**Background**
Players who train alone need a partner that feeds balls with real match spin and picks up what they hit back. Clubs and keen home players want a table tennis ball launcher robot that mounts on the end of the table and can be put away after practice. We plan to make 3,000 a year.

**Goals**
- Throw 40 mm balls of 2.7 g at up to 15 m/s, with topspin, backspin, sidespin or a mix, changed from one shot to the next.
- Deliver at least 100 balls a minute.
- Aim from 10° below to 30° above the horizontal. At the far end line, reach to within 150 mm of either side line.
- Let the user set the release height by hand over at least 100 mm.
- Catch returns over at least 1,250 mm of the table's width and up to 450 mm above it, and reuse them without anyone picking them up.
- Hold 50 balls.

**Constraints**
- Table: 2,740 x 1,525 mm, with a top 18 to 25 mm thick. The robot may not be bolted to it or stand on the floor.
- One person sets it up and folds it without tools.
- Folded size: at most 850 x 350 x 350 mm.
- Mass: 6 kg with everything that catches balls.
- Supply: an outside 24 V, 3 A adapter. Consumption about 60 W in use.
- Control by radio from the player's tablet. The throwing drive must stop if the link is lost.
- Dry indoor halls. Running parts are covered as far as the ball's path allows.
- Factory cost: at most 400 euros.

# The design

**What one shot asks for**

A hundred balls a minute leaves 0.6 s to change speed, spin and aim. The ball itself needs little: ½ x 0.0027 kg x (15 m/s)² = 0.3 J. The hard part is changing everything quickly, so whatever moves between shots should be light.

**Three wheels on a head that stays still**

Two wheels give spin about one axis only. For sidespin the running pair would have to roll 90° within 0.6 s, with its motors and leads. Three wheels round the ball give any mix by speed alone: their mean sets the ball's speed, their differences its spin. The third motor replaces a powered axis.

Each wheel sits directly on a 24 V brushless motor of 4,500 rpm. A 60 mm wheel would reach only π x 0.06 x 75 = 14.1 m/s. I take 104 mm, which gives 24.5 m/s at the tread and leaves room for speed differences. A foam ring of 165 cm³, at an assumed 0.2 g/cm³, weighs 33 g and stores ½ x ½ x 0.033 x 0.052² x 288² = 1.9 J at 15 m/s, so one shot takes about 5% of the energy in three.

The foam stands 2.5 mm into the ball on each side, a nip of 35 mm. Each motor carrier pivots on one screw and locks with another, and its slot gives nips of about 33 to 39 mm for worn foam. The carriers are glass-filled nylon on a bent panel of 5 mm steel.

**Aiming the ball, not the head**

Panning the head means about 1.5 kg at 100 mm, or 0.015 kg m². Swinging it 26° in 0.3 s takes 20 rad/s², hence 0.30 N m, two and a half times the rated torque of a mini servo. Larger drives and bearings also work against the cost aim. So the wheels throw at a fixed 37° upward, and a small deflector turns the ball.

- **Sideways.** A yoke with two flat cheeks swings 14° each way in its own bronze bush. The servo's spline only plugs in. The cheeks flare 5°, so at full swing the wall stands at 9° and can turn the ball up to 18°. I count on 16°. The far end line needs atan(612 / 2,644) = 13°.
- **Height.** A hinged flap drops 27° and brings the ball down to about 13° below level. A crank of 16 mm presses a 6 mm pin onto it, and a spring returns it. The spring's moment is at most 50 N mm; over the pin's lever of about 30 mm that is 1.7 N, or 27 N mm at the servo, which is rated at 120.
- **Impact.** Turning a 15 m/s ball by 50° takes 2 x 0.0027 x 15 x sin 25° = 0.034 N s, a mean of about 35 N over an assumed 1 ms. It lands some 15 mm from the hinge, so the pin sees about 20 N with the spring, and the servo 20 N x 14.3 mm = 0.29 N m against a peak of 0.35. The force's own peak is higher: as a half-sine it is 1.57 times the mean, which makes about 0.4 N m at the servo, too much. Before release a stronger servo must go in, and its gears are to be tested.

At 300°/s the crank's 54° take 0.18 s.

**From a heap to single file**

A hopper above the wheels would still need a lift for every return, and room for 50 balls on the head. I keep the balls low and push a single column up through the mounting tube. About 15 balls weigh 0.4 N. A four-pocket rotor at 32.5 rpm gives 130 balls a minute; its 0.5 N m makes 16 N at the 32 mm pocket radius, the rest being for friction and jams. A 130 rpm gear motor drives it through 19 and 76 teeth.

Balls arch over a round mouth. Two level springs on the rotor's mast therefore sweep the heap out to 50 mm from the axis. A sloped plough lifts off balls that ride on the pocketed ones.

**Hanging from the table**

A plate rests on the table top, and two swinging legs press up against its underside. With about 66 N of weight some 95 mm behind the table's edge, and the leg tips 87 mm in front of it, the legs take 66 x 95 / 87 = 72 N, 36 N each. Screw feet suit tops of 18 to 25 mm. Below the plate the tube carries this plus some 45 N of base and net frame, about 120 N.

The head's tube, 44 x 1.2 mm aluminium, slides in a 50 x 2.8 mm one and is clamped by a knob. Four engraved rings 40 mm apart give 120 mm of height. A 100 N shove at the top of the fully raised head makes 42 N m, or 34 MPa at an engraved ring. The knob seats after 0.7 mm of further travel, so it cannot crush the tube.

**A net that folds up with its frame**

Loose poles would get lost and slow the set-up. Each side instead has a 636 mm arm, an upright, and a link that raises the upright as the arm swings out. Plates of 4 mm steel turn on acetal discs under 660 N of disc springs: 660 x 0.2 x 13.6 mm gives 1.8 N m of friction. A ball detent holds the arm open, at a rest and folded.

With 20 N pulling outward at an upright's top, the arm's root sees 20 x 0.88 = 17.6 N m, 78 MPa in its 16 x 1.5 mm tube. The upright's 12 x 1 mm tube is loaded harder: 20 x 0.55 = 11 N m at its weld, or 125 MPa against the steel's yield of 235. Separate stops for arm and upright keep this load out of the link. The left side is the right one turned half round, so the folding uprights pass each other.

**How the pieces are made**

At 3,000 a year, moulds pay for the bodies, hood, carriers and covers. Glass-filled nylon goes to the upper body, table plate, elbow, carriers, wheel hubs and deflector, which carry load. Lower body, bowl, hood and covers are ABS; rotor, feed gear and crank are acetal. Moulding asks for draft, even walls of mostly 2 to 2.5 mm and leaning edges where mould halves shut on each other. The cost aim decides against press tools for the net frame's joint plates: 6,000 a year of each are laser-cut. Legs and uprights are bent steel tube, and the trough is coated cloth. Motors, servos, bushes, plungers, knob, stop button and connectors are bought.

**Power and leads**

Three wheel motors at rated torque take 3 x 0.7 x 24 = 50 W and the feed 5 W, which leaves about 5 W for servos and electronics. Current limits hold the total to 2.9 A. The wheel supply is on only while the controller holds it on. Behind the fuse the whole 24 V runs through a latching stop button, rated 5 A, on a bent aluminium bracket on the mounting tube. One 15-core cable runs to the head in a loose bow outside the tube, so the head can rise and turn.

**Assembly and upkeep**

The net frame goes onto the chassis first, then the lower body, the feed, the power board on its cover plate, and the upper body with the tube and its stop button. Trough, table plate, legs and nets follow. The head is built separately and slides in last. For a new foam ring the guard cup snaps off. The stirring springs must come out before the rotor's screw or the upper body.

**Check against the brief**

The model that follows still lacks the stronger servo called for under impact and the change called for under mass; it can't be released until both are in.

- Speed 15 m/s, and mixed spin changed from shot to shot: the wheels have the speed, and 0.03 N m on about 0.00006 kg m² changes it by some 12 m/s in the 0.46 s between balls at 130 a minute; to be tested with balls.
- 100 balls a minute: 130 asked. I estimate 85 to 99% delivered, so at least 110; to be tested. Very rough balls may jam, and the rotor can back up only part of a turn. If that doesn't free them, the bowl's back ramps and stripping finger must be reshaped.
- Height of aim, 37° up to 13° down: to be tested with the stronger servo.
- Width at the far end: 16° against 13°; to be tested. Two gaps remain. Directions between about 1° and 2.5° aside cannot be hit. Close to the net, 16° reaches only some 365 mm from the middle. The buyer has yet to be asked whether both will do; if not, the yoke's throat and flare must change.
- Release height: met, 120 mm.
- Catching: size met, 1,440 mm wide at the foot and 549 mm high at the sagging middle. The outer 42 mm on each side rely on the side nets. Reuse is to be tested with the feed; balls in the tube stay there until others follow, or until a rod pushes them up through a slot in the base.
- 50 balls: met. They fill the trough about 50 mm deep.
- Table fit: met, as the feet need 7 mm of travel between tops of 25 and 18 mm, and their studs then still sit some 12 mm deep in their threads. Set-up without tools: met, as legs and arms swing by hand, and feet and knob are turned by hand. The arms must stand at their rest before the head is turned for stowing.
- Folded size: met, about 765 x 300 x 280 mm.
- Mass: missed. I estimate 1.8 head + 2.7 base + 0.3 legs + 1.9 net frame = 6.7 kg. The net frame's tubes and joint plates, about 1.7 kg of steel, must become aluminium: at the same sizes that saves 1.7 x (1 - 2.7 / 7.85) = 1.1 kg, where 0.7 is needed. Aluminium bends three times as far and softens at its welds, so tube sizes and joints have to be worked out anew within the 0.4 kg to spare; the price may rise, and the result is to be weighed.
- Supply: met, 2.9 A at most. The 60 W is to be measured.
- Radio control, and stop on a lost link: provided, to be tested. Someone whose fingers or hair are caught at the trough may reach neither the tablet nor the plug. So the stop button sits above the balls, some 90 mm from the middle of the bowl's mouth, and cuts the whole 24 V. Letting it out again starts nothing: after every power-up the controller leaves wheels, feed and servos off until they are started from the tablet.
- Covers: the wheels are closed except toward the ball; a finger test is due. The stirring springs turn slowly among the balls, uncovered, since the balls must reach them. Their hazard to fingers and hair stays open: it must be worked out for the whole bowl's mouth.
- Cost: not costed, so the 400 euros aren't shown; all pieces, bought parts and assembly must be priced before release. Laser-cut plates, mini servos and a wheel unit used three times serve it.

design.py (build123d, millimetres) builds the pieces and their assembly, and ends with product, the parts list, where each made piece names the folder of its shop programs. Its other words: bodies: what moves as one, the first standing still; joins: how the copies of a body hold; joints: a tree, each at 0 in the pose drawn; stops: copies that meet at the end of a range; loops: pins that close a linkage; couples: gears, screws, belts and cables; followers: pushed along until they touch; springs: their two ends; cables: drawn only; order: each copy with the way it comes from, and how far; show: about six seconds of the product at work; stands: false if it is held, hung or bolted down; mounted: what a wall, door or bench holds; slings: cloth or cord fast to two bodies; bends: pressed aside as the other moves; yearly: how many are made in a year; spec: the ratings, loads, sizes and flows of such a product; drives: what moves each axis; tools: tool points with their payload. Part 1 of 4:

FILE: design.py
"""Three-wheel table tennis ball launcher that hangs on the end of a table."""

import functools
import math

from build123d import *


BALL_D = 40
DRAFT, SHUT_OFF = 1, 3  # an edge along which a mould's halves shut on each other leans 3 degrees
INSIDE_R, ROOT_R = 1.25, 0.6  # the mouldings' inside corners: between walls, and at the roots of ribs and bosses
TABLE_Z, TABLE_T, TABLE_EDGE, TABLE_HALF = 350, 25, -45, 762.5  # the table that it hangs on
PILOT = {2.2: 1.7, 2.9: 2.3, 3.5: 2.8}  # cored holes for thread-forming screws
CLEAR = {2: 2.4, 2.2: 2.4, 2.5: 2.9, 2.9: 3.2, 3: 3.4, 3.5: 3.9, 4: 4.5, 5: 5.5, 6: 6.6, 8: 9}

# Telescopic tube
UPPER_D, UPPER_WALL, UPPER_L = 44, 1.2, 283
LOWER_D, LOWER_WALL, LOWER_Z, LOWER_TOP = 50, 2.8, 97, 368  # below the table plate
RING_PITCH, RING_W, RING_DEPTH = 40, 2, 0.3

# Elbow. The head's own axes: X along the ball's flight, Y to the right, Z up, zero between the wheels.
TILT, CORNER_Z, NIP_RUN = 37, 519, 121.5
BEND_R, ELBOW_BORE, ELBOW_D, MOUTH_X = 32, 43, 48, -28  # behind the wheels
BEND_RUN = BEND_R * math.tan(math.radians(90 - TILT) / 2)
UPPER_TOP = CORNER_Z - BEND_RUN
SOCKET_L, SOCKET_D, SOCKET_GAP, PEG_D, PEG_Z = 16, 49, 0.6, 5, -8  # the ears draw the gap shut on the tube
EAR_R, EAR_T, EAR_OUT, EAR_X = 6, 4, 30.5, -88
CABLE_D, CABLE_CLIP_T, CABLE_CLIP_W, CABLE_CLIP_REACH = 6, 1, 9, 11.5
FLANGE_T, FLANGE_SCREWS, RELIEF_DEPTH = 3, [(20, 26), (29.5, -8)], 0.7

# Head panel, with one bent lug for each wheel
PANEL_X, PANEL_T, PANEL_BEND_R, PANEL_HOLE = -64, 5, 5, 48.4
PANEL_TOP, PANEL_TOP_HALF = 64, 19
LUG_IN, LUG_OUT, LUG_MARGIN = 29, 59.5, 7
SPACER_D, SPACER_WALL, SPACER_L, SPACERS = 8, 1.8, 38, [(0, 40.5), (14, 57), (-14, 57)]
SPACER_HOLE, SPACER_BOSS, SPACER_SOCKET, HEAT_INSERT = 4.2, 12, 2.5, (5, 8)

# Wheel unit. Its own axes: Z along the motor, X toward the ball, zero in the middle of the wheel.
WHEEL_D, WHEEL_W, NIP_D, UPPER_ROLL = 104, 20, 35, 130
WHEEL_OFFSET = (WHEEL_D + NIP_D) / 2
GUARD_R, GUARD_BACK, GUARD_SEAM, GUARD_FACE, GUARD_WALL, GUARD_EDGE = 56, -21, 14.5, 26, 2, 4.5
CUP_CUT, DISH_CUT, CARRIER_T, CARRIER_R, TAIL_R, TAIL_X = 19, 7, 4, 37, 55, 46
CARRIER_Z = GUARD_FACE - CARRIER_T
LIP_L, LIP_R, BARB, SNAP_ARC, KEY_W, KEY_OUT = 3.8, 53.7, 0.55, 110, 5, 1  # the cup snaps over this lip and its two keys
LOCK_AT, PIVOT_AT, NIP_SWING = (33.5, -26.5), (17, -43), (-1.5, 2.5)  # a nip of 33 to 39, for worn wheels too
COVER_R, COVER_KINK, COVER_END, COVER_WALL = 30.5, (23.5, 74.5), (19.2, 86), 2
COVER_SCREW_R, COVER_EAR, NOTCH_ANGLE, NOTCH_W = 29.5, 3.5, 52, 4.5
MOTOR_D, MOTOR_L, MOTOR_PILOT, MOTOR_PCD, SHAFT_D, SHAFT_FLAT, SHAFT_L = 36, 50, 13, 25, 4, 1.5, 18  # 3650 brushless motor
HUB_D, HUB_FLANGE, HUB_T, HUB_TOP, POST_D, POST_PCD, SET_SCREW_Z = 12, 60, 2.5, 18.8, 7, 44, 15
SET_SCREW_L, HUB_BAR, FOAM_SQUEEZE, FOAM_GRIP, FOAM_EDGE = 8, (20, 7.6), 2, 0.8, 1.5
HUB_FACE = (WHEEL_W - FOAM_SQUEEZE) / 2

# Hood and the cover over the placing motors, in the head's axes
HOOD_FRONT, HOOD_KINK, HOOD_REAR, HOOD_HALF, HOOD_REAR_HALF = 114, 88, 55, 42.5, 31
DECK_Z, HOOD_WALL, FASCIA_Z, HOOD_CHIN, HOOD_BOTTOM, HOOD_HEEL = 47, 2.5, 27, (101, -6.5), -32.5, (66, -21)
REAR_GAP, REAR_JAMB, FRONT_BEVEL = 27.5, 4, 0.2  # inner edges of the rear and the front opening, at their tops; both lean
DECK_REAR, DECK_HALF, BULKHEAD_T, BULKHEAD_TOP, BULKHEAD_LOW, NOTCH_Z = -10, 22.5, 3.5, 69, 29, 60
CAP_TOP, CAP_KNEE, CAP_HALF, CAP_WALL, CAP_EDGE, CAP_FOOT_HALF, CAP_FOOT_H = 108, 66, 22.5, 2, 4, 27, 6.5
CAP_SCREWS, CAP_TONGUE_H = [(104, y) for y in (-23.2, 23.2)], 6  # two screws in front, two tongues behind
HEAD_BOARD, HEAD_BOARD_AT, HEAD_BOARD_HOLES = (25, 34), (14, 0, 51), [(-9, -13.5), (-9, 13.5)]
HEAD_SOCKETS = {"head": (-7.5, 0), "left": (-0.5, -7.5), "right": (-0.5, 7.5), "lower": (6.5, -7.5), "left-right": (5.5, 9), "high-low": (9.5, 9)}

# Deflector. The flap sends the ball from 37 degrees up to 13 down. The cheeks are flat, and open from a throat on the swing axis, so that the ball
# meets only one: from 6 to 14 degrees of swing they send it evenly from 2.5 to 16 degrees aside, a high ball to 21. The lowest ball needs only 11.
SWING_X, SWING, YOKE_TOP, YOKE_WALL = 55, 14, 37, 2.5
CHEEK_FLARE, CHEEK_FRONT, CHEEK_BOTTOM, CHEEK_HEEL, BAR_FRONT = 5, 88, -22, -18, 62
CHEEK_REAR, CHEEK_THROAT, CHEEK_LEAD = 50, 42, 15  # the throat's width at the ball's height, and the lead-in behind it
SWING_BUSH, SWING_BUSH_Z, SWING_BOSS, YOKE_PLAY, YOKE_CLIP = (10, 12, 12), 38, 17, 0.1, (7, 14, 0.9)  # the yoke's own bearing
HINGE_AT, HINGE_D, HINGE_L, FLAP_DROP = (46, 29), 2, 22, 27
FLAP_W, FLAP_Z, FLAP_T, FLAP_END, TAB_END, TAB_W = 17, 24.5, 2.5, 84, 91, 12
STRIP_X, STRIP_L, STRIP_W, STRIP_T = 41, 42, 14, 0.5
SPRING_X, SPRING_TOP, SPRING_D, SPRING_WIRE, SPRING_FREE, SPRING_COILS = 37, 42, 5.5, 0.5, 21, 9
PIN_X, PIN_D, PIN_L, PIN_CHAMFER, PIN_PLAY, GUIDE_Z = 76, 6, 45, 0.3, 0.2, (31, 58)  # runs with silicone oil
RIB_X, RIB_R, RIB_H = 77.5, 1.5, 3  # the pin's flat end bears on this round rib of the flap, so the flap pushes it straight up its guide
PIN_Z = FLAP_Z + FLAP_T + RIB_H
CRANK_R, CRANK_ANGLE, CRANK_X, FINGER_D, FINGER_L = 16, 27, 91.5, 5, 11.5
CRANK_Z = PIN_Z + PIN_L + FINGER_D / 2 - CRANK_R * math.sin(math.radians(CRANK_ANGLE))
SERVO, SERVO_NOSE, SERVO_LUG_Z, SERVO_LUG_T, SERVO_HOLES = (29, 13, 26), 7, -8, 2, (-10, 25)  # 29 x 13 mini servo
SPLINE_TEETH, SPLINE_D, SPLINE_ROOT, SPLINE_L, SPLINE_PLAY = 25, 5.9, 5.4, 4, 0.05  # the servos' standard 25T spline
SWING_SERVO_Z, LIFT_SERVO_Y = 57, 8
BRACKET_T, BRACKET_X, BRACKET_FOOT, BRACKET_TOP, BRACKET_SCREWS = 2, (86, 108), -16, 100, [(91, -11), (103, -11)]

# Table plate and clamp knob
PLATE_HALF, PLATE_NOSE, PLATE_BROW, PLATE_CREST, PLATE_SHOULDER = 40, (-78, 352.5), (-65, 364), -40, -38
COLLAR_R, PLATE_WALL, SKIRT_Z, SLEEVE_SCREW_Z = 32.5, 2.5, 332, 339  # below the table top
PAD_R, PAD_HALF, PAD_CORE = 34.5, 6, (28, 31, 3.6)
LAND_W, LAND_ANGLES = 1.5, (-12, 12, 78, 102)  # ribs locate the tube in its sockets; screws in its tapped wall, tightened to 0.7 N m, carry it in shear
PLATE_EDGE, SLOT_R = 1, 1  # the narrow pockets round the sleeve have no room for more
KNOB_Z, KNOB_D, KNOB_STUD, KNOB_NUT_Y, KNOB_TRAVEL = 345, 36, 18, 34, 0.7  # the knob seats before its stud can dent the tube

# Stop button on the lower tube, above the balls and within reach of the bowl's mouth
BUTTON_ANGLE, BUTTON_Z, BUTTON_FACE, BUTTON_L, BUTTON_THREAD, BUTTON_NUT = 60, 185, 66, 24, 16, (20, 4)
BUTTON_SHEET, BUTTON_H, BUTTON_SCREWS, BUTTON_LEAD_AT = 2, 26, [(1, 192), (-1, 178)], (33, -9)  # screws at two heights, so that the bracket cannot tip

# Base
BASE_HALF, BASE_FRONT, BASE_REAR, BASE_TOP, BASE_CORNER, BASE_WALL, BASE_DRAFT = 82, -38, 143, 101.5, 6.5, 2.5, 0.6
BASE_Z, RIM_OUT, RIM_IN, RIM_Z, LIP_Z = 8, 3, 11, 104, 96
RIM_CHAMFER, DISH_CORNER = 0.8, 10  # both keep the lower body clear of the upper body's rounded inside corners
BASE_SCREWS = [(x, y) for x in (BASE_CORNER - BASE_HALF, BASE_HALF - BASE_CORNER) for y in (BASE_FRONT + BASE_CORNER, BASE_REAR - BASE_CORNER)]
DECK_LOW, DECK_SLOPE, TUBE_SOCKET_TOP, SOCKET_SCREW_Z, SOCKET_PAD_R = 93.5, 3, 124, 116, 28.5
DSUB_AT, DSUB_Z, DSUB_PITCH, DSUB_FLANGE, DSUB_BODY, PLUG_TOP = (-50, -4), 99, 33.3, (12.5, 39.2), (10.6, 27.4), 48  # DA-15
JACK_POST, PLUG_SHOULDER = (4.75, 6, 8), 20  # the plug's screw locks
EYE_X, EYE_Y, EYE_R, EYE_T, EYE_PLAY = 42, -53, 10.5, 4, 0.6
TIE_X, TIE_Z, TIE_W, TIE_H, TIE_DEPTH = 55, 99.8, 8, 7.6, 17  # two lugs of the upper body hold the top of the chassis' wing
WINDOW_Y, WINDOW_Z, PAD_X, COVER_T, COVER_LAP, COVER_RIB = (-16, 80), (22, 87), 82.2, 1.5, 9, (7.4, 6.6)
COVER_OUTLINE = (WINDOW_Y[0] - COVER_LAP, WINDOW_Y[1] + COVER_LAP, WINDOW_Z[0] - 5, WINDOW_Z[1] + 6)
COVER_SCREWS = [(y, z) for y in (WINDOW_Y[0] - 4.5, WINDOW_Y[1] + 4.5) for z in (WINDOW_Z[0] + 2, WINDOW_Z[1] - 2)]
BOARD, BOARD_AT, BOARD_T, STANDOFF_L, BOARD_HOLES = (92, 48), (32, 47), 1.6, 8, [(x, y) for x in (-34, 42) for y in (-20, 20)]
POWER_JACK, CONTROL_JACK, PLUG_RISE = (62, 79), (44, 79), 7
POWER_SOCKETS = {"supply": (6, 17), "control": (-6, 19), "head": (41.5, 0), "feed": (28, -19.5), "index": (9, 6), "stop": (28, 17)}
FRAME_T, ACCESS_SLOT = 2, (12, 26)

# Ball feed
ROTOR_Y, POCKETS, POCKET_R, BOWL_R, CHANNEL_W, CHANNEL_Z, CHANNEL_TOP, RAMP_R = 80, 4, 32, 53.5, 43.4, 32, 89.5, 60
MOUTH_R, ROOF_END, ROOF_Z, PLOUGH_L, PLOUGH_IN = 55.3, 8, CHANNEL_Z + BALL_D + 2, 13, 16  # a plough before the roof lifts off the balls that ride on the rotor's load
BACK_RAMPS, BACK_RAMP_L = (25, 35), 26  # on these a ball climbs over the stripping finger when the rotor backs
ARM_R, ARM_T, ROTOR_Z, ROTOR_H, ROTOR_HUB_R = 40, 3, 46.1, 14, 11
MAST_TOP, MAST_WELL, MAST_DRAFT, MAST_EDGE = 129, 15, 0.55, 0.8  # the rotor's hub runs up through the deck's mouth, hollow over its screw
STIR_Z, STIR_D, STIR_WIRE, STIR_L, STIR_COILS = (111, 122), 8, 1.3, 60, 36  # two level springs sweep the heap round the mouth, so that it cannot arch
STIR_HOLE, STIR_TAIL = 7.8, 10  # each is twisted through both walls of the mast, and its coils open against the hole
FEED_SHAFT_D, FEED_PLAY, FEED_FLAT, ROTOR_FLAT_L, FEED_TAP, FEED_SHAFT_Z, BUSH, BOSS_Z = 6, 0.04, 2.2, 7, 7, (11, 57.6), (8, 6, 12, 1), (23, 45)
MODULE, GEAR_TEETH, PINION_TEETH, GEAR_Z, GEAR_W, MAGNET_R, MAGNET_SKIN = 1.5, 76, 19, 13, 7, 42, 0.8
SUPPORT_Z, SUPPORT_T, FEED_MOTOR_ANGLE, FEED_MOTOR, FEED_MOTOR_PCD = 23.5, 2, 215, (25, 58), 17  # 25 mm gear motor

# Legs
LEG_D, LEG_WALL, LEG_REACH, LEG_ANGLE, LEG_BEND_R, LEG_RISE, LEG_TOP, LEG_SPREAD = 14, 1, 90, 45, 42, 115, 305, 28
LEG_Z = BASE_Z + 2
INSERT_L, INSERT_FLANGE, ADJUSTER_D, ADJUSTER_PAD, ADJUSTER_STUD = 12, 1.5, 22, 8, 30

# Chassis under the base, with its feet
CHASSIS_T, CHASSIS_BEND_R, CHASSIS_HALF, CHASSIS_FRONT, CHASSIS_WINDOW, WING_Y, WING_HALF, WING_WEB = 4, 6, 70, -62, (48, -14, 118), 174, 143, 108
CHASSIS_SCREWS, FOOT_AT = [(side * x, y) for x, y in ((40, -24), (60, 130)) for side in (-1, 1)], [(x, y) for x in (-61, 61) for y in (-52, 157)]
BUMPER_D, BUMPER_H, BUMPER_HOLE = 12, 4, 6

# Net frame, seen from the player as (x, z) on the right side
ARM_PIVOT, ARM_L, ARM_ANGLE, ARM_REST, ARM_FOLD, ARM_D, ARM_WALL = (115, 74), 636, 30, 48, 60, 16, 1.5
LINK_PIVOT, LINK_SLOT, LINK_CRANK, LINK_D, LINK_END, TUBE_WALL = (131, 186), 4, 30, 10, 10, 1
UPRIGHT_D, UPRIGHT_LEG, UPRIGHT_ANGLES, UPRIGHT_BEND_R, UPRIGHT_L = 12, 85, (60, 87), 150, 422
JOINT_T, JOINT_R, TONGUE_L, TONGUE_EDGE, TUBE_SETBACK, DISC_T, PIVOT_SPRINGS_H = 4, 20, 60, 3, 14, 2, 2.3  # the tubes are welded on the tongues of flat joint plates
STOP_SLEEVE, STOP_SLEEVE_L, ARM_STOP, KNUCKLE_STOP_R = (8, 1.4), 8.5, (28, 245), 46  # the arm's stop and detent, as radius and angle about its pivot
DETENT, DETENT_HOLE, DETENT_BALL, PLUNGER_D, PLUNGER_L, PLUNGER_GAP = (40, 225), 3.2, 4.5, 8, 16, 0.5
CLOTH_T, MESH_T, HEM_Z, HEM_W, NET_SAG, BINDING_W, TROUGH_END = 0.6, 0.5, 378, 20, 55, 14, (738, 348)
SEAM_W, SEAM_START, SEAM_L, SLEEVE_R, SLEEVE_DROP, HANGER_W, HANGER_L, HANGER_HOLE = 12, 10, 547, 6.3, 2, 18, 30, 10.2
TAPE_T, TAPE_W, TAB_L, TAB_PITCH, TAB_COUNT, WALL_SEAM_W = 0.8, 20, 60, 140, 10, 18  # hook and loop hold the net's hem to the trough
SIDE_NET_TIP, NET_POST, CORNER_L, CORNER_H, CORNER_WALL, CORNER_SLOT = (880, -1250, 440), (900, -1415, 420), 60, 24, 2.5, (22, 3)


def tan(degrees):
    return math.tan(math.radians(degrees))


def polar(r, degrees, about=(0, 0)):
    return about[0] + r * math.cos(math.radians(degrees)), about[1] + r * math.sin(math.radians(degrees))


def level(z):
    return Plane.XY.offset(z)


def outline(points, plane=Plane.XY):
    """A sketch through (x, y) corners; a third number rounds that corner."""
    area = sum(a[0] * b[1] - a[1] * b[0] for a, b in zip(points, [*points[1:], points[0]]))
    with BuildSketch(plane) as sketch:
        Polygon(*[p[:2] for p in (points if area > 0 else points[::-1])], align=None)
        for x, y, *r in points:
            if r:
                fillet(sketch.vertices().sort_by_distance((x, y, 0))[0], r[0])
    return sketch.sketch


def both_sides(points):
    """Half an outline, with its mirror image across the x axis."""
    return [*points, *[(x, -y, *r) for x, y, *r in points[::-1] if y]]


def panel(x0, x1, y0, y1, z=0, r=0):
    return outline([(x, y, r) if r else (x, y) for x, y in ((x0, y0), (x1, y0), (x1, y1), (x0, y1))], level(z))


def turn(profile, at=(0, 0), mode=Mode.ADD):
    """Revolves (r, z) corners about an upright axis."""
    revolve(outline(profile, Plane((*at, 0), (1, 0, 0), (0, -1, 0))), Axis((*at, 0), (0, 0, 1)), mode=mode)


def post(at, d, z0, z1, draft=DRAFT, mode=Mode.ADD):
    """A round boss that is d across at z0 and narrows toward z1."""
    turn([(0, z0), (d / 2, z0), (d / 2 - abs(z1 - z0) * tan(draft), z1), (0, z1)], at, mode)


def bore(at, d, z0, z1, draft=0):
    post(at, d, z0, z1, draft, Mode.SUBTRACT)


def rod(start, way, d, length, mode=Mode.ADD):
    with BuildSketch(Plane(start, z_dir=way)) as sketch:
        Circle(d / 2)
    extrude(sketch.sketch, length, mode=mode)


def block(x0, x1, y0, y1, z0, z1, draft=0, r=0, mode=Mode.ADD):
    """A block that has these sizes at z0 and narrows toward z1."""
    less = abs(z1 - z0) * tan(draft)
    loft([panel(x0, x1, y0, y1, z0, r), panel(x0 + less, x1 - less, y0 + less, y1 - less, z1, r and r - less)], ruled=True, mode=mode)


def across(points, half, mode=Mode.ADD):
    """An (x, z) outline, run out to both sides."""
    extrude(outline(points, Plane.XZ), half, both=True, mode=mode)


def edges_at(part, z):
    return ShapeList(edge for edge in part.edges() if all(abs((edge @ u).Z - z) < 0.01 for u in (0, 0.3, 1)))


def creases(part):
    """The edges at which two faces meet at an angle."""
    faces = {}
    for face in part.faces():
        for edge in face.edges():
            faces.setdefault(edge, []).append(face)
    return ShapeList(edge for edge, (a, *others) in faces.items() if others and a.normal_at(edge @ 0.5).get_angle(others[0].normal_at(edge @ 0.5)) > 10)


def cut_pocket(room, mouth_z, radius=INSIDE_R):
    """Cuts a pocket that is rounded in every corner, and sharp at its mouth."""
    add(room.fillet(radius, [edge for edge in creases(room) if abs(edge.center().Z - mouth_z) > 0.1]), mode=Mode.SUBTRACT)


def flatted(d, flat, z, count=1):
    """The section of a shaft with flats, the first facing +x."""
    with BuildSketch(level(z)) as sketch:
        Circle(d / 2)
        with PolarLocations(flat + d / 2, count):
            Rectangle(d, d, mode=Mode.SUBTRACT)
    return sketch.sketch


def spline_section(z, at=(0, 0), play=0, start=0):
    return outline([polar(((SPLINE_D, SPLINE_ROOT)[k % 2] + play) / 2, start + 180 * k / SPLINE_TEETH, at) for k in range(2 * SPLINE_TEETH)], level(z))


def tube_piece(d, wall, length):
    turn([(d / 2 - wall, 0), (d / 2, 0), (d / 2, length), (d / 2 - wall, length)])


def tube_socket(tight_z, mouth_z):
    """A drafted socket for the lower tube, with narrow straight ribs that the tube lies on."""
    r, way = LOWER_D / 2, math.copysign(1, mouth_z - tight_z)
    mouth_r, edge_z = r + 0.15 + abs(mouth_z - tight_z) * tan(0.55), mouth_z - 0.8 * way
    with BuildPart(mode=Mode.PRIVATE) as room:
        turn([(0, tight_z), (r + 0.15, tight_z), (mouth_r, mouth_z), (0, mouth_z)])
        with BuildPart(mode=Mode.PRIVATE) as rib:
            block(-LOWER_D, LOWER_D, -LAND_W / 2, LAND_W / 2, tight_z, mouth_z, 0.55)
        for angle in LAND_ANGLES:
            add(rib.part.rotate(Axis.Z, angle), mode=Mode.SUBTRACT)
        turn([(0, tight_z), (r + 0.02, tight_z), (r + 0.02, edge_z), (r + 0.82, mouth_z), (0, mouth_z)])
    add(room.part, mode=Mode.SUBTRACT)


HEAD = Location(Plane((0, *polar(NIP_RUN, 180 - TILT, (0, CORNER_Z))), (0, *polar(1, 180 - TILT)), (0, *polar(1, 90 - TILT))))
WHEELS = {"lower": (0, 1), "left": (-UPPER_ROLL, 1), "right": (UPPER_ROLL, -1)}  # roll about the ball's path, and hand


def unit_place(name):
    roll, hand = WHEELS[name]
    return Rot(roll, 0, 0) * Location(Plane((0, 0, -WHEEL_OFFSET), (0, 0, 1), (0, hand, 0)))


# Wheel units


def lock_slot():
    """The ends of the lock screw's slot."""
    dx, dy = LOCK_AT[0] - PIVOT_AT[0], LOCK_AT[1] - PIVOT_AT[1]
    return [polar(math.hypot(dx, dy), math.degrees(math.atan2(dy, dx)) - a, PIVOT_AT) for a in NIP_SWING[::-1]]


def snap_ring(profile, arc, mode):
    revolve(outline(profile, Plane((0, 0, 0), (*polar(1, 180 - arc / 2), 0), (*polar(1, 90 - arc / 2), 0))), Axis.Z, arc, mode=mode)


def dish_edge(z):
    """The open edge of the carrier's rim, under the plate."""
    return DISH_CUT + 0.1 - (CARRIER_Z - z) * tan(SHUT_OFF), z


def cup_edge(z):
    return CUP_CUT + z * tan(SHUT_OFF), z


@functools.cache
def make_motor_carrier():
    lean = (GUARD_FACE - GUARD_SEAM) * tan(DRAFT)
    lip_z, rim_in = GUARD_SEAM - LIP_L, LIP_R - 1.6
    with BuildPart() as carrier:
        turn([(0, GUARD_FACE), (GUARD_R - lean, GUARD_FACE, GUARD_EDGE), (GUARD_R, GUARD_SEAM), (LIP_R, GUARD_SEAM), (LIP_R - 0.1, lip_z), (rim_in, lip_z), (rim_in - lean, CARRIER_Z, 1), (0, CARRIER_Z)])
        snap_ring([(LIP_R - 0.3, lip_z + 0.2), (LIP_R + BARB, lip_z + 1.4), (LIP_R + BARB, lip_z + 1.8), (LIP_R - 0.3, lip_z + 2)], SNAP_ARC, Mode.ADD)
        for side in (-1, 1):
            block(-KEY_W / 2, KEY_W / 2, *sorted((side * (LIP_R - 1), side * (LIP_R + KEY_OUT))), GUARD_SEAM, lip_z + 0.8, 2)
        across([(DISH_CUT, GUARD_FACE + 1), dish_edge(CARRIER_Z), dish_edge(lip_z - 1), (GUARD_R + 1, lip_z - 1), (GUARD_R + 1, GUARD_FACE + 1)], GUARD_R + 1, Mode.SUBTRACT)
        post((0, 0), 2 * CARRIER_R, CARRIER_Z, GUARD_FACE, 2)
        extrude(outline([(0, 0), (CARRIER_R - 1, 0), (TAIL_X, -21, 6), (TAIL_X, -34, 4), (*polar(TAIL_R + 1, -55), 30), (*polar(TAIL_R, -72), 10), (0, -TAIL_R + 4)], level(CARRIER_Z)), CARRIER_T, taper=2)
        for side in (-1, 1):
            post((0, side * COVER_SCREW_R), 6.4, CARRIER_Z, CARRIER_Z - 4)
            bore((0, side * COVER_SCREW_R), PILOT[2.9], GUARD_FACE, CARRIER_Z - 4)
            bore((side * MOTOR_PCD / 2, 0), CLEAR[3], GUARD_FACE, CARRIER_Z)
        bore((0, 0), MOTOR_PILOT + 0.2, GUARD_FACE, CARRIER_Z, DRAFT)
        bore(PIVOT_AT, 5.2, GUARD_FACE, CARRIER_Z)
        a, b = lock_slot()
        with BuildSketch(level(GUARD_FACE)):
            SlotCenterPoint(((a[0] + b[0]) / 2, (a[1] + b[1]) / 2), b, 5.35)
            with PolarLocations(CARRIER_R, 1, NOTCH_ANGLE):  # way for the key to the set screw
                SlotOverall(18, NOTCH_W)
        extrude(amount=-CARRIER_T, taper=DRAFT, mode=Mode.SUBTRACT)
    return carrier.part


def make_right_motor_carrier():
    with BuildPart() as carrier:
        add(make_motor_carrier())
        mirror(about=Plane.XZ, mode=Mode.REPLACE)
    return carrier.part


def make_guard_cup():
    lean, inner, floor = (GUARD_SEAM - GUARD_BACK) * tan(DRAFT), LIP_R + 0.05, GUARD_BACK + GUARD_WALL
    lip_z = GUARD_SEAM - LIP_L
    with BuildPart() as cup:
        turn([(0, GUARD_BACK), (GUARD_R - lean, GUARD_BACK, GUARD_EDGE + 1), (GUARD_R, GUARD_SEAM), (inner + 0.4, GUARD_SEAM), (inner, GUARD_SEAM - 0.6), (inner - lean, floor, GUARD_EDGE - 1), (0, floor)])
        snap_ring([(LIP_R - 0.3, lip_z), (LIP_R + BARB + 0.1, lip_z + 1.2), (LIP_R + BARB + 0.1, lip_z + 1.85), (LIP_R - 0.3, lip_z + 2.1)], SNAP_ARC + 4, Mode.SUBTRACT)
        block(-KEY_W / 2 - 0.15, KEY_W / 2 + 0.15, -LIP_R - KEY_OUT - 0.15, LIP_R + KEY_OUT + 0.15, GUARD_SEAM, lip_z + 0.5, 2, mode=Mode.SUBTRACT)
        across([cup_edge(GUARD_SEAM + 1), cup_edge(GUARD_BACK - 1), (GUARD_R + 1, GUARD_BACK - 1), (GUARD_R + 1, GUARD_SEAM + 1)], GUARD_R + 1, Mode.SUBTRACT)
    return cup.part


def make_motor_cover():
    (kink_r, kink_z), (end_r, end_z) = COVER_KINK, COVER_END
    seat = GUARD_FACE + COVER_EAR
    with BuildPart() as room:
        turn([(0, GUARD_FACE), (COVER_R - COVER_WALL, GUARD_FACE), (kink_r - COVER_WALL, kink_z - 0.2), (end_r - 1.2, end_z - COVER_WALL - 0.4, 1), (0, end_z - COVER_WALL - 0.4)])
        for side in (-1, 1):
            post((0, side * COVER_SCREW_R), 11, kink_z, GUARD_FACE, mode=Mode.SUBTRACT)
    with BuildPart() as cover:
        turn([(0, GUARD_FACE), (COVER_R, GUARD_FACE), (kink_r, kink_z), (end_r, end_z, 2.5), (13.5, end_z), (13, end_z - 0.6), (10, end_z - 0.6), (9.5, end_z), (8.5, end_z), (8, end_z - 0.6), (1.2, end_z - 0.6), (0.8, end_z - 0.1), (0, end_z - 0.1)])
        for side in (-1, 1):
            post((0, side * COVER_SCREW_R), 7.6, GUARD_FACE, seat)
        add(room.part, mode=Mode.SUBTRACT)
        for side in (-1, 1):
            bore((0, side * COVER_SCREW_R), 7, kink_z, seat, 0.6)
            bore((0, side * COVER_SCREW_R), CLEAR[2.9], seat, GUARD_FACE)
            way = (*polar(1, side * NOTCH_ANGLE), 0)  # the rear notch lets the motor's lead out
            notch = Plane(Vector(way) * 24 + (0, 0, GUARD_FACE), Vector(0, 0, 1).cross(Vector(way)), way)
            extrude(outline([(-NOTCH_W / 2 - 0.2, -1), (NOTCH_W / 2 + 0.2, -1), (NOTCH_W / 2, 6.5, 2), (-NOTCH_W / 2, 6.5, 2)], notch), 10, mode=Mode.SUBTRACT)
    return cover.part


WHEEL_POSTS = [polar(POST_PCD / 2, 60 + 120 * k) for k in range(3)]


def make_wheel_hub(tapped=True):
    face, shaft_end = HUB_FACE, GUARD_FACE - SHAFT_L
    with BuildPart() as hub:
        post((0, 0), HUB_FLANGE, face + HUB_T, face, 3)
        post((0, 0), HUB_D, face + HUB_T, HUB_TOP)
        block(-HUB_BAR[0] / 2, HUB_BAR[0] / 2, -HUB_BAR[1] / 2, HUB_BAR[1] / 2, face + HUB_T, HUB_TOP, DRAFT, 1)  # runs both ways, for balance
        post((0, 0), HUB_D, face, -face, 0.6)
        bore((0, 0), HUB_D - 5, -face, shaft_end - HUB_T, DRAFT)
        for at in WHEEL_POSTS:
            post(at, POST_D, face, -face, 0.6)
            bore(at, PILOT[2.9] + 0.1, -face, -0.5, 0.6)
            bore(at, 3.6, face + HUB_T, 1.5, DRAFT)
        extrude(flatted(SHAFT_D + 0.05, SHAFT_FLAT + 0.03, shaft_end), HUB_TOP, mode=Mode.SUBTRACT)  # blind: the hub stops on the shaft's end
        bore((0, 0), SHAFT_D + 1.2, HUB_TOP, HUB_TOP - 1.2, 25)  # lead-in for the shaft
        bore((-HUB_BAR[0] / 2 + 3.6, 0), 3.6, HUB_TOP, face + HUB_T, 3)
        rod((0, 0, SET_SCREW_Z), (1, 0, 0), 4 if tapped else 3.2, HUB_BAR[0] / 2, Mode.SUBTRACT)
    return hub.part


def make_foam_ring():
    """At its free size: hub and disc squeeze it, and its holes grip their posts."""
    with BuildPart() as ring:
        with BuildSketch(level(-WHEEL_W / 2)):
            Circle(WHEEL_D / 2)
            Circle((HUB_D - FOAM_GRIP) / 2, mode=Mode.SUBTRACT)
            with Locations(*WHEEL_POSTS):
                Circle((POST_D - FOAM_GRIP) / 2, mode=Mode.SUBTRACT)
        extrude(amount=WHEEL_W)
        chamfer(ring.edges().filter_by(GeomType.CIRCLE).group_by(SortBy.RADIUS)[-1], FOAM_EDGE)
    return ring.part


def make_clamp_disc():
    with BuildPart() as disc:
        post((0, 0), HUB_FLANGE, -HUB_FACE - HUB_T, -HUB_FACE, 3)
        for at in WHEEL_POSTS:
            bore(at, CLEAR[2.9], 0, -WHEEL_W)
    return disc.part


# Elbow and head panel

SOCKET = Plane(HEAD.inverse() * Pos(0, 0, UPPER_TOP) * Rot(0, 0, -90))  # on the top of the upper tube, x forward
ELBOW_EARS = [*[(tuple(SOCKET.from_local_coords((side * EAR_OUT, 0, PEG_Z)))[::2], 90 + 90 * side - TILT) for side in (1, -1)], ((EAR_X, EAR_OUT), 270)]


def elbow_run(d, socket_d, past=0):
    """The ball's way through the elbow, or the skin round it."""
    with BuildPart() as run:
        with BuildSketch(SOCKET):
            Circle(d / 2)
        revolve(axis=Axis(SOCKET.from_local_coords((BEND_R, 0, 0)), (0, 1, 0)), revolution_arc=90 - TILT)
        rod((BEND_RUN - NIP_RUN, 0, 0), (1, 0, 0), d, NIP_RUN - BEND_RUN + (MOUTH_X + past if past else PANEL_X))
        rod(SOCKET.origin, -SOCKET.z_dir, socket_d, SOCKET_L + past)
    return run.part


def flange_relief(mode):
    """A round groove at the outlet's root, where a fillet would keep the flange off the panel."""
    r, deep = ELBOW_D / 2, PANEL_X - RELIEF_DEPTH
    revolve(outline([(PANEL_X, r), (deep, r + 0.03, ROOT_R), (deep, r + 2.5 * ROOT_R, ROOT_R), (PANEL_X, r + 3 * ROOT_R)], Plane.XZ), Axis.X, mode=mode)


def flange_plan(z):
    """The flange's thickness; its rear face is drafted."""
    return outline([(PANEL_X + 1, 0), (PANEL_X + 1, 50), (PANEL_X - FLANGE_T + 0.25, 50), (PANEL_X - FLANGE_T - 0.25, 0)], level(z))


def socket_gap(length, mode):
    half = EAR_OUT + EAR_R + 1
    extrude(outline([(-half, -1), (half, -1), (half, SOCKET_GAP / 2), (-half, SOCKET_GAP / 2)], SOCKET), -length, mode=mode)


@functools.cache
def make_right_elbow_half():
    (y1, z1), (y2, z2) = FLANGE_SCREWS
    with BuildPart() as flange:
        extrude(outline([(0, z1 + 4), (y1 - 12, z1 + 4), (y1 - 6, z1 + 6), (y1 + 6, z1 + 6, 5), (y2 + 5.5, z2 + 6, 5), (y2 + 5, z2 - 7, 3), (0, -30)], Plane.YZ.offset(PANEL_X)), -FLANGE_T - 1)
        extrude(flange_plan(0), 50, both=True, mode=Mode.INTERSECT)
    with BuildPart() as half:
        add(elbow_run(ELBOW_D, SOCKET_D))
        revolve(outline([(PANEL_X, 0), (PANEL_X, ELBOW_D / 2), (MOUTH_X, ELBOW_D / 2 - 0.4, 0.8), (MOUTH_X, 0)], Plane.XZ), Axis.X)
        add(flange.part)
        for at, inward in ELBOW_EARS:
            with BuildSketch(Plane.XZ) as ear:
                SlotCenterPoint(polar(5, inward, at), at, 2 * EAR_R)
            extrude(ear.sketch, -EAR_T, taper=3)
        split(bisect_by=Plane.XZ, keep=Keep.BOTTOM)
        fillet(half.edges().filter_by(GeomType.ELLIPSE).filter_by(lambda edge: ((edge @ 0.5) - (PANEL_X - FLANGE_T, 0, 0)).length < ELBOW_D / 2 + 0.1), INSIDE_R)
        flange_relief(Mode.SUBTRACT)
        add(elbow_run(ELBOW_BORE, UPPER_D, 1), mode=Mode.SUBTRACT)
        socket_gap(SOCKET_L + 1, Mode.SUBTRACT)
        rod(SOCKET.from_local_coords((0, UPPER_D / 2 + 1, PEG_Z)), (0, -1, 0), PEG_D - 0.15, 1.8)
        for (x, z), _ in ELBOW_EARS:
            rod((x, 0, z), (0, 1, 0), CLEAR[4], EAR_T, Mode.SUBTRACT)
        for y, z in FLANGE_SCREWS:
            rod((PANEL_X, y, z), (-1, 0, 0), CLEAR[4], FLANGE_T + 1, Mode.SUBTRACT)
    return half.part


def make_left_elbow_half():
    with BuildPart() as half:
        add(make_right_elbow_half())
        mirror(about=Plane.XZ, mode=Mode.REPLACE)
    return half.part


LUG_ROOT = CARRIER_Z - PANEL_T - PANEL_BEND_R
LUG_HOLES = [(WHEEL_OFFSET - x, y) for x, y in (LOCK_AT, PIVOT_AT)]


def on_panel(name, r, m, *corner):
    """The place on the panel that is r out toward that wheel and m along its motor."""
    p = (unit_place(name) * Pos(WHEEL_OFFSET - r, 0, m)).position
    return (p.Y, p.Z, *corner)


def lug_corners():
    """A lug's outline as (r, x), from its outer root round to its inner root."""
    (_, lock), (_, pivot) = LUG_HOLES
    root = PANEL_X + PANEL_T + PANEL_BEND_R
    return [(LUG_OUT, root), (LUG_OUT, pivot + 3, 6), (LUG_IN + 11, lock + LUG_MARGIN, 5), (LUG_IN, lock + LUG_MARGIN, 6.5), (LUG_IN, root)]


def panel_corners(lug):
    """The flat part's outline; lug(name) gives the corners between a lug's two roots."""
    def arm(name, back):
        return [on_panel(name, LUG_OUT, back, 6), *lug(name), on_panel(name, LUG_IN, LUG_ROOT - 3, 1.2), on_panel(name, LUG_IN - 3, LUG_ROOT - 3, 1.2)]

    right = [(PANEL_TOP_HALF, PANEL_TOP, 6), *arm("right", -4), on_panel("right", 23, 32, 4)]
    left = [(-PANEL_TOP_HALF, PANEL_TOP, 6), *arm("left", -4), on_panel("left", 23, 32, 4)]
    return [*right, on_panel("lower", 20, 31, 5), *arm("lower", -4)[::-1], *left[::-1]]


PANEL_SCREWS = [(side * y, z) for y, z in FLANGE_SCREWS for side in (1, -1)]


def make_head_panel():
    with BuildPart() as plate:
        extrude(outline(panel_corners(lambda name: [on_panel(name, r, LUG_ROOT) for r in (LUG_OUT, LUG_IN)]), Plane.YZ.offset(PANEL_X)), PANEL_T)
        for name, (_, hand) in WHEELS.items():
            at = Plane(unit_place(name))
            root = lug_corners()[0][1]
            with BuildSketch(Plane(at.from_local_coords((WHEEL_OFFSET - LUG_OUT, hand * root, LUG_ROOT)), at.y_dir, at.x_dir)) as bend:
                Circle(PANEL_BEND_R + PANEL_T)
                Circle(PANEL_BEND_R, mode=Mode.SUBTRACT)
                Rectangle(10, 10, align=(Align.MAX if hand > 0 else Align.MIN, Align.MIN), mode=Mode.INTERSECT)
            extrude(bend.sketch, LUG_OUT - LUG_IN)
            extrude(outline([(WHEEL_OFFSET - r, hand * x, *c) for r, x, *c in lug_corners()], at.offset(CARRIER_Z)), -PANEL_T)
            for x, y in (LOCK_AT, PIVOT_AT):
                rod(at.from_local_coords((x, hand * y, CARRIER_Z)), -at.z_dir, 5, PANEL_T, Mode.SUBTRACT)
        for y, z, d in [(0, 0, PANEL_HOLE), *[(*at, 4) for at in PANEL_SCREWS], *[(*at, SPACER_HOLE) for at in SPACERS]]:
            rod((PANEL_X, y, z), (1, 0, 0), d, PANEL_T, Mode.SUBTRACT)
    return plate.part


SPACER_END = PANEL_X + PANEL_T + SPACER_L


def make_spacer_tube():
    with BuildPart() as tube:
        tube_piece(SPACER_D, SPACER_WALL, SPACER_L)
    return tube.part


RINGS = [LOWER_TOP - UPPER_TOP + UPPER_L + k * RING_PITCH - RING_W / 2 for k in (-1, 0, 1, 2)]


def make_upper_tube():
    r = UPPER_D / 2
    with BuildPart() as tube:
        tube_piece(UPPER_D, UPPER_WALL, UPPER_L)
        for z in RINGS:
            turn([(r - RING_DEPTH, z), (r + 1, z), (r + 1, z + RING_W), (r - RING_DEPTH, z + RING_W)], mode=Mode.SUBTRACT)
        rod((-UPPER_D, 0, UPPER_L + PEG_Z), (1, 0, 0), PEG_D, 2 * UPPER_D, Mode.SUBTRACT)
    return tube.part


# Placing head

HOOD_DRAFT = 0.6
CAP_SCREW_Z, CAP_REAR = DECK_Z - HOOD_WALL + 0.6, DECK_REAR + BULKHEAD_T + 1.1
SWING_SERVO_POSTS = [(SWING_X - x, 0) for x in SERVO_HOLES]
SWING_BUSH_TOP = SWING_BUSH_Z + SWING_BUSH[2]
YOKE_CLIP_Z = SWING_BUSH_TOP + YOKE_PLAY
YOKE_GROOVE_TOP = YOKE_CLIP_Z + YOKE_CLIP[2] + 0.05
DECK_UNDER = DECK_Z - HOOD_WALL


def hood_flare(z):
    return (DECK_Z - z) * tan(HOOD_DRAFT)


def rear_jamb(z):
    """The inner edge of the hood's rear opening, as (x, y)."""
    return HOOD_REAR - hood_flare(z), REAR_GAP + (DECK_UNDER - z) * tan(SHUT_OFF)


def front_jamb(z):
    """The same of the opening under the fascia."""
    return HOOD_FRONT + hood_flare(z), HOOD_HALF - HOOD_WALL + hood_flare(FASCIA_Z) + FRONT_BEVEL + (FASCIA_Z - z) * tan(SHUT_OFF)


def hood_side(inset, rear, z):
    """A side wall's outer face, or with an inset its inner one, as (x, y) at the front, the kink and the rear."""
    slope, less = (HOOD_HALF - HOOD_REAR_HALF) / (HOOD_KINK - HOOD_REAR), inset - hood_flare(z)
    kink, half, x = HOOD_KINK + less * (math.hypot(1, slope) - 1) / slope, HOOD_HALF - less, rear - hood_flare(z)
    return [(HOOD_FRONT - less, half), (kink, half), (x, half - (kink - x) * slope)]


def rear_opening(z):
    """Its sides run from the walls' inner faces through the jambs."""
    (x0, y0), (x, y) = hood_side(HOOD_WALL, HOOD_REAR + REAR_JAMB, z)[2], rear_jamb(z)
    return outline(both_sides([(x0, y0), (2 * x - x0, 2 * y - y0)]), level(z))


def hood_hem(reach):
    """The side walls' lower edge as (x, z): chin, bottom and heel, carried on level to the front and the rear."""
    (chin_x, chin_z), (heel_x, heel_z) = HOOD_CHIN, HOOD_HEEL
    return [(HOOD_FRONT + reach, chin_z), (front_jamb(chin_z)[0], chin_z), (chin_x, HOOD_BOTTOM), (heel_x, HOOD_BOTTOM), (rear_jamb(heel_z)[0], heel_z), (HOOD_REAR - reach, heel_z),
            (HOOD_REAR - reach, HOOD_BOTTOM - reach), (HOOD_FRONT + reach, HOOD_BOTTOM - reach)]


def front_opening(z):
    """Its sides bevel the walls' inner edges."""
    (x, y), side = front_jamb(z), 2 * HOOD_WALL
    return outline(both_sides([(x + 0.5, y + 0.5), (x - side, y - side)]), level(z))


def deck_plan(z, rear=DECK_REAR):
    """The deck behind the side walls; lower down, the way that is kept free under it."""
    out = rear_jamb(z)[1] - REAR_GAP
    return outline(both_sides([(HOOD_REAR + 3, REAR_GAP + out), (HOOD_REAR - 1 - out / 2, REAR_GAP + out), (HOOD_REAR - 6 - out / 2, DECK_HALF + out), (rear, DECK_HALF + out)]), level(z))


def spacer_seats(mode):
    """In each boss the spacer tube's socket, and behind it the hole for the insert."""
    for y, z in SPACERS:
        seat = Plane((SPACER_END, y, z), z_dir=(-1, 0, 0))
        r, hole, deep = SPACER_D / 2 + 0.05, HEAT_INSERT[0] / 2, HEAT_INSERT[1] + 3.5
        profile = [(0, -deep), (hole, -deep), (hole, 0), (r, 0), (r, SPACER_SOCKET - 0.5), (r + 0.5, SPACER_SOCKET), (0, SPACER_SOCKET)]
        revolve(outline(profile, Plane(seat.origin, (0, 0, 1), (0, -1, 0))), Axis(seat.origin, seat.z_dir), mode=mode)


def tongue_notches(mode):
    """The cover's two tongues go under the bulkhead here."""
    for side in (-1, 1):
        block(DECK_REAR, DECK_REAR + BULKHEAD_T + 0.1, *sorted((side * (CAP_HALF - CAP_WALL - 0.3), side * (DECK_HALF + 1))), DECK_Z, DECK_Z + CAP_TONGUE_H + 0.15, mode=mode)

def make_hood(drilled=True):
    under, far, low, rib_y = DECK_UNDER, HOOD_HALF + 5, HOOD_BOTTOM - 1, CAP_HALF - CAP_WALL - ROOT_R - 1.1
    with BuildPart() as room:
        extrude(outline(both_sides(hood_side(HOOD_WALL, HOOD_REAR + REAR_JAMB, low)), level(low)), under - low, taper=HOOD_DRAFT)
        fillet([edge for edge in room.edges() if edge.center().Z > low + 1 and edge.center().X > HOOD_REAR + 2 * REAR_JAMB], INSIDE_R)
    with BuildPart() as hood:
        extrude(outline(both_sides(hood_side(0, HOOD_REAR, HOOD_BOTTOM)), level(HOOD_BOTTOM)), DECK_Z - HOOD_BOTTOM, taper=HOOD_DRAFT)
        add(room.part, mode=Mode.SUBTRACT)
        loft([rear_opening(low), rear_opening(under)], ruled=True, mode=Mode.SUBTRACT)
        half = HOOD_HALF - HOOD_WALL + hood_flare(low)
        block(HOOD_KINK + 5, HOOD_FRONT + 5, -half, half, low, FASCIA_Z, HOOD_DRAFT, mode=Mode.SUBTRACT)
        loft([front_opening(low), front_opening(FASCIA_Z)], ruled=True, mode=Mode.SUBTRACT)
        across(hood_hem(5), far, Mode.SUBTRACT)
        extrude(deck_plan(under), HOOD_WALL)
        front = DECK_REAR + BULKHEAD_T
        for z0, z1, half in ((DECK_Z, BULKHEAD_TOP, (DECK_HALF, DECK_HALF - 0.5)), (under, BULKHEAD_LOW, (18, 5))):
            loft([panel(DECK_REAR, front, -half[0], half[0], z0), panel(DECK_REAR, front - abs(z1 - z0) * tan(HOOD_DRAFT), -half[1], half[1], z1)], ruled=True)
        for side in (-1, 1):  # ribs that carry the deck and locate the cover
            with BuildPart(mode=Mode.PRIVATE) as rib:
                block(front - 1, HOOD_REAR + 2, side * rib_y - 1.1, side * rib_y + 1.1, DECK_Z, BULKHEAD_TOP - 3, HOOD_DRAFT)
                across([(front, BULKHEAD_TOP - 4), (HOOD_REAR + 3, DECK_Z + 7), (HOOD_REAR + 3, CAP_TOP), (front - 2, CAP_TOP), (front - 2, BULKHEAD_TOP - 4)], far, Mode.SUBTRACT)
            add(rib.part)
            loft([outline([(front - 1, side * 9 - 1), (front + 22, side * 9 - 1), (front + 22, side * 9 + 1), (front - 1, side * 9 + 1)], level(under)),
                  outline([(front - 1, side * 9 - 0.8), (front + 1, side * 9 - 0.8), (front + 1, side * 9 + 0.8), (front - 1, side * 9 + 0.8)], level(under - 8))], ruled=True)
        extrude(outline([(-9.5, BULKHEAD_TOP + 1), (-8.5, NOTCH_Z, 2), (8.5, NOTCH_Z, 2), (9.5, BULKHEAD_TOP + 1)], Plane.YZ.offset(DECK_REAR)), BULKHEAD_T, mode=Mode.SUBTRACT)  # cable notch
        for y, z in SPACERS:
            with BuildSketch(Plane((DECK_REAR, y, z), z_dir=(-1, 0, 0))) as boss:
                Circle(SPACER_BOSS / 2)
            extrude(boss.sketch, DECK_REAR - SPACER_END + SPACER_SOCKET, taper=HOOD_DRAFT)
        spacer_seats(Mode.SUBTRACT)
        tongue_notches(Mode.SUBTRACT)
        for at, top in [*[(p, SWING_SERVO_Z - SERVO_LUG_Z - SERVO_LUG_T) for p in SWING_SERVO_POSTS], *[((HEAD_BOARD_AT[0] + x, y), HEAD_BOARD_AT[2]) for x, y in HEAD_BOARD_HOLES]]:
            post(at, 5.4, DECK_Z, top, HOOD_DRAFT)
            bore(at, PILOT[2.2], top, top - 5.4)
        for z0, z1 in ((DECK_Z, GUIDE_Z[1]), (under, GUIDE_Z[0])):
            post((PIN_X, 0), PIN_D + 4.6, z0, z1, HOOD_DRAFT)
            bore((PIN_X, 0), PIN_D - 0.4, z1, under, HOOD_DRAFT)
        if drilled:
            bore((PIN_X, 0), PIN_D + PIN_PLAY, *GUIDE_Z)
        post((SWING_X, 0), SWING_BOSS, DECK_Z, SWING_BUSH_TOP)
        post((SWING_X, 0), SWING_BOSS, under, SWING_BUSH_Z)
        roots = (edges_at(hood, under) + edges_at(hood, DECK_Z)).filter_by(GeomType.CIRCLE)
        fillet([edge for edge in roots if edge.is_closed and edge.radius > PIN_D / 2 + 1], INSIDE_R)
        block(SWING_X - 1.1, SWING_X + 1.1, -rib_y, rib_y, DECK_Z, SWING_BUSH_TOP, DRAFT)  # ties the bearing to the long ribs
        fillet([edge for edge in edges_at(hood, DECK_Z).filter_by(GeomType.LINE) if edge.length > 30 and abs(edge.center().Y) < rib_y + 1.2 and front - 1 < edge.center().X < SWING_X], ROOT_R)
        seat_r = SWING_BUSH[1] / 2 - 0.05
        turn([(0, SWING_BUSH_Z), (seat_r + 0.6, SWING_BUSH_Z), (seat_r - 0.3, SWING_BUSH_Z + 0.9), (seat_r - 0.45, SWING_BUSH_TOP), (0, SWING_BUSH_TOP)], (SWING_X, 0), Mode.SUBTRACT)
        if drilled:
            bore((SWING_X, 0), 2 * seat_r, SWING_BUSH_Z, SWING_BUSH_TOP)
        for at in CAP_SCREWS:
            bore(at, CLEAR[2.2], under, DECK_Z)
            bore(at, 4.6, under, CAP_SCREW_Z)
        for at in BRACKET_SCREWS:
            bore(at, CLEAR[3], under, DECK_Z)
    return hood.part


def cap_body(wall, rear, bottom):
    """The skin of the cover over the placing motors, or with a wall the room in it."""
    low, top = BULKHEAD_TOP + 0.5, CAP_TOP - wall
    slope = (CAP_TOP - low) / (CAP_KNEE - DECK_REAR - BULKHEAD_T)
    drop = wall * math.hypot(1, slope)
    grow, end = (DECK_Z - bottom) * tan(DRAFT), CAP_TOP - drop - (CAP_KNEE - rear) * slope
    with BuildPart() as body:
        block(rear - 10, HOOD_FRONT - wall + grow, -CAP_HALF + wall - grow, CAP_HALF - wall + grow, bottom, CAP_TOP + 1, DRAFT)
        across([(rear - (end - bottom) * tan(SHUT_OFF), bottom), (HOOD_FRONT + 5, bottom), (HOOD_FRONT + 5, top), (CAP_KNEE + (drop - wall) / slope, top, 8 - wall), (rear, end)], CAP_HALF + 5, Mode.INTERSECT)
        fillet([e for e in body.edges() if e.center().Z > bottom + 1 and e.center().X > rear + 1 and (abs(e.center().Y) > 1 or e.center().X > HOOD_FRONT - 6)], CAP_EDGE - wall)
    return body.part


def cap_foot(wall, bottom):
    with BuildPart() as foot:
        block(HOOD_REAR + 1 + wall, HOOD_FRONT - 0.1 - wall, -CAP_FOOT_HALF + wall, CAP_FOOT_HALF - wall, bottom, DECK_Z + CAP_FOOT_H - wall, 3, CAP_EDGE + 1 - wall)
        if not wall:
            fillet(foot.edges().group_by(Axis.Z)[-1], 2)
    return foot.part


def make_placing_motor_cover():
    rear = CAP_REAR
    with BuildPart() as cap:
        add(cap_body(0, rear, DECK_Z))
        add(cap_foot(0, DECK_Z))
        add(cap_body(CAP_WALL, rear - 3, DECK_Z - 1), mode=Mode.SUBTRACT)
        add(cap_foot(CAP_WALL + 0.3, DECK_Z - 1), mode=Mode.SUBTRACT)
        for side in (-1, 1):
            block(DECK_REAR + 0.3, rear + 0.5, *sorted((side * (CAP_HALF - CAP_WALL + 0.05), side * (CAP_HALF - 0.05))), DECK_Z, DECK_Z + CAP_TONGUE_H, DRAFT)
        for at in CAP_SCREWS:
            post(at, 5.4, DECK_Z + CAP_FOOT_H - 1, DECK_Z)
            bore(at, PILOT[2.2], DECK_Z, DECK_Z + 5.2)
    return cap.part


def yoke_body(wall, rear, front, top, bottom):
    """The room between the yoke's two cheeks, or with a wall the skin over them."""
    def plan(z):
        half, less = CHEEK_THROAT / 2 + wall - z * tan(HOOD_DRAFT), z * tan(HOOD_DRAFT)
        corners = [(front - less, CHEEK_FLARE), (SWING_X, 0), (rear + less, -CHEEK_LEAD)]
        return outline(both_sides([(x, half + (x - SWING_X) * tan(angle)) for x, angle in corners]), level(z))

    with BuildPart() as body:
        loft([plan(bottom), plan(top)], ruled=True)
    return body.part


def tongue_plan(z):
    return outline(both_sides([(CHEEK_REAR + 4, HINGE_L / 2 + 0.3), (HINGE_AT[0] - 5, HINGE_L / 2 + 0.3), (SPRING_X - 6, 4, 2)]), level(z))


def make_deflector_yoke(drilled=True):
    under, far = YOKE_TOP - HOOD_WALL, CHEEK_THROAT
    with BuildPart() as yoke:
        add(yoke_body(YOKE_WALL, CHEEK_REAR, CHEEK_FRONT, YOKE_TOP, CHEEK_BOTTOM))
        add(yoke_body(0, CHEEK_REAR - 6, CHEEK_FRONT + 6, under, CHEEK_BOTTOM - 1), mode=Mode.SUBTRACT)
        block(BAR_FRONT, CHEEK_FRONT + 5, -far, far, under, YOKE_TOP + 1, mode=Mode.SUBTRACT)
        across([(BAR_FRONT, under), (CHEEK_FRONT + 1, under - 2), (CHEEK_FRONT + 1, YOKE_TOP)], far, Mode.SUBTRACT)
        across([(CHEEK_FRONT + 1, -7), (CHEEK_FRONT - 6, CHEEK_BOTTOM + 0.5), (CHEEK_REAR - 1, CHEEK_HEEL), (CHEEK_REAR - 3, CHEEK_BOTTOM - 1), (CHEEK_FRONT + 5, CHEEK_BOTTOM - 1)], far, Mode.SUBTRACT)
        extrude(tongue_plan(under), HOOD_WALL)
        for side in (-1, 1):
            y = side * (FLAP_W / 2 + 0.15 + HINGE_L / 2 + 0.2) / 2
            block(HINGE_AT[0] - 4, HINGE_AT[0] + 4, y - 1.28, y + 1.28, under, HINGE_AT[1] - 3.5, HOOD_DRAFT)
        if drilled:
            rod((HINGE_AT[0], -far / 2, HINGE_AT[1]), (0, 1, 0), HINGE_D - 0.1, far, Mode.SUBTRACT)
        post((SPRING_X, 0), SPRING_D + 4.4, YOKE_TOP, SPRING_TOP + 1.8)
        bore((SPRING_X, 0), SPRING_D + 1.6, under, SPRING_TOP, 3)
        r, groove, collar, top = (SWING_BUSH[0] - YOKE_PLAY) / 2, YOKE_CLIP[0], SWING_BUSH_Z - YOKE_PLAY, SWING_SERVO_Z - 0.5
        turn([(0, YOKE_TOP), (r + 1.9, YOKE_TOP), (r + 1.8, collar), (r, collar), (r, YOKE_CLIP_Z), (groove / 2, YOKE_CLIP_Z), (groove / 2, YOKE_GROOVE_TOP), (r - 0.1, YOKE_GROOVE_TOP), (r - 0.2, top - 0.5), (r - 0.7, top), (0, top)], (SWING_X, 0))
        extrude(spline_section(SWING_SERVO_Z - SPLINE_L - 0.4, (SWING_X, 0), SPLINE_PLAY, 180), SPLINE_L, mode=Mode.SUBTRACT)  # the servo only plugs in, and bears no load but its torque
        bore((SWING_X, 0), 4.4, under, YOKE_CLIP_Z - 1.5, DRAFT)
    return yoke.part


def make_deflector_flap(drilled=True):
    x, z = HINGE_AT
    top = FLAP_Z + FLAP_T
    with BuildPart() as flap:
        extrude(outline(both_sides([(FLAP_END, FLAP_W / 2, 1), (x - 3, FLAP_W / 2), (SPRING_X - 3.5, 3, 2)]), level(FLAP_Z)), FLAP_T)
        across([(FLAP_END - 3, top), (FLAP_END + 1, top + 2), (TAB_END, top + 2, 1.5), (TAB_END, top - 0.5), (FLAP_END + 2, top - 0.5), (FLAP_END - 1, FLAP_Z)], TAB_W / 2)
        for side in (-1, 1):
            y = side * (FLAP_W / 2 - 1.75)
            block(x - 3, x + 3, y - 1.75, y + 1.75, top, z + 3, DRAFT)
        if drilled:
            rod((x, -FLAP_W, z), (0, 1, 0), HINGE_D + 0.1, 2 * FLAP_W, Mode.SUBTRACT)
        post((SPRING_X, 0), 3.6, top, top + 2.5, 10)
        with BuildSketch(Plane.XZ) as rib:
            with BuildLine():
                crest = ThreePointArc(*[polar(RIB_R, angle, (RIB_X, PIN_Z - RIB_R)) for angle in (3, 90, 177)])
                Polyline(crest @ 1, (RIB_X - RIB_R - 0.1, top), (RIB_X + RIB_R + 0.1, top), crest @ 0)
            make_face()
        extrude(rib.sketch, FLAP_W / 2 - 0.5, both=True)
    return flap.part


def make_wear_strip():
    with BuildPart() as strip:
        extrude(panel(0, STRIP_L, -STRIP_W / 2, STRIP_W / 2, r=1), STRIP_T)
    return strip.part


def make_flap_spring():
    with BuildPart() as spring:
        tube_piece(SPRING_D, SPRING_WIRE, SPRING_TOP - FLAP_Z - FLAP_T)
    return spring.part


def make_push_pin():
    r, c = PIN_D / 2, PIN_CHAMFER
    with BuildPart() as pin:
        turn([(0, 0), (r - c, 0), (r, c), (r, PIN_L - c), (r - c, PIN_L), (0, PIN_L)])
    return pin.part


CRANK_TOP = SPLINE_L + 2.5


def make_servo_crank():
    with BuildPart() as crank:
        with BuildSketch(level(SPLINE_L)):
            with Locations((CRANK_R / 2, 0)):
                SlotCenterToCenter(CRANK_R, 8)
            Circle(5.2)
        extrude(amount=CRANK_TOP - SPLINE_L)
        post((0, 0), 10, SPLINE_L, 0.5)
        post((CRANK_R, 0), 7.4, SPLINE_L, 0)
        post((CRANK_R, 0), FINGER_D + 0.14, 0, -FINGER_L, 0.55)  # the finger that presses on the push pin
        extrude(spline_section(0, play=SPLINE_PLAY), SPLINE_L, mode=Mode.SUBTRACT)
        bore((0, 0), CLEAR[2.5], SPLINE_L, CRANK_TOP)
        bore((CRANK_R, 0), 3.4, CRANK_TOP, 1.5, DRAFT)
    return crank.part


BRACKET_Y = LIFT_SERVO_Y + SERVO_LUG_Z
BRACKET_TAPS = [(CRANK_X, CRANK_Z + x) for x in SERVO_HOLES]
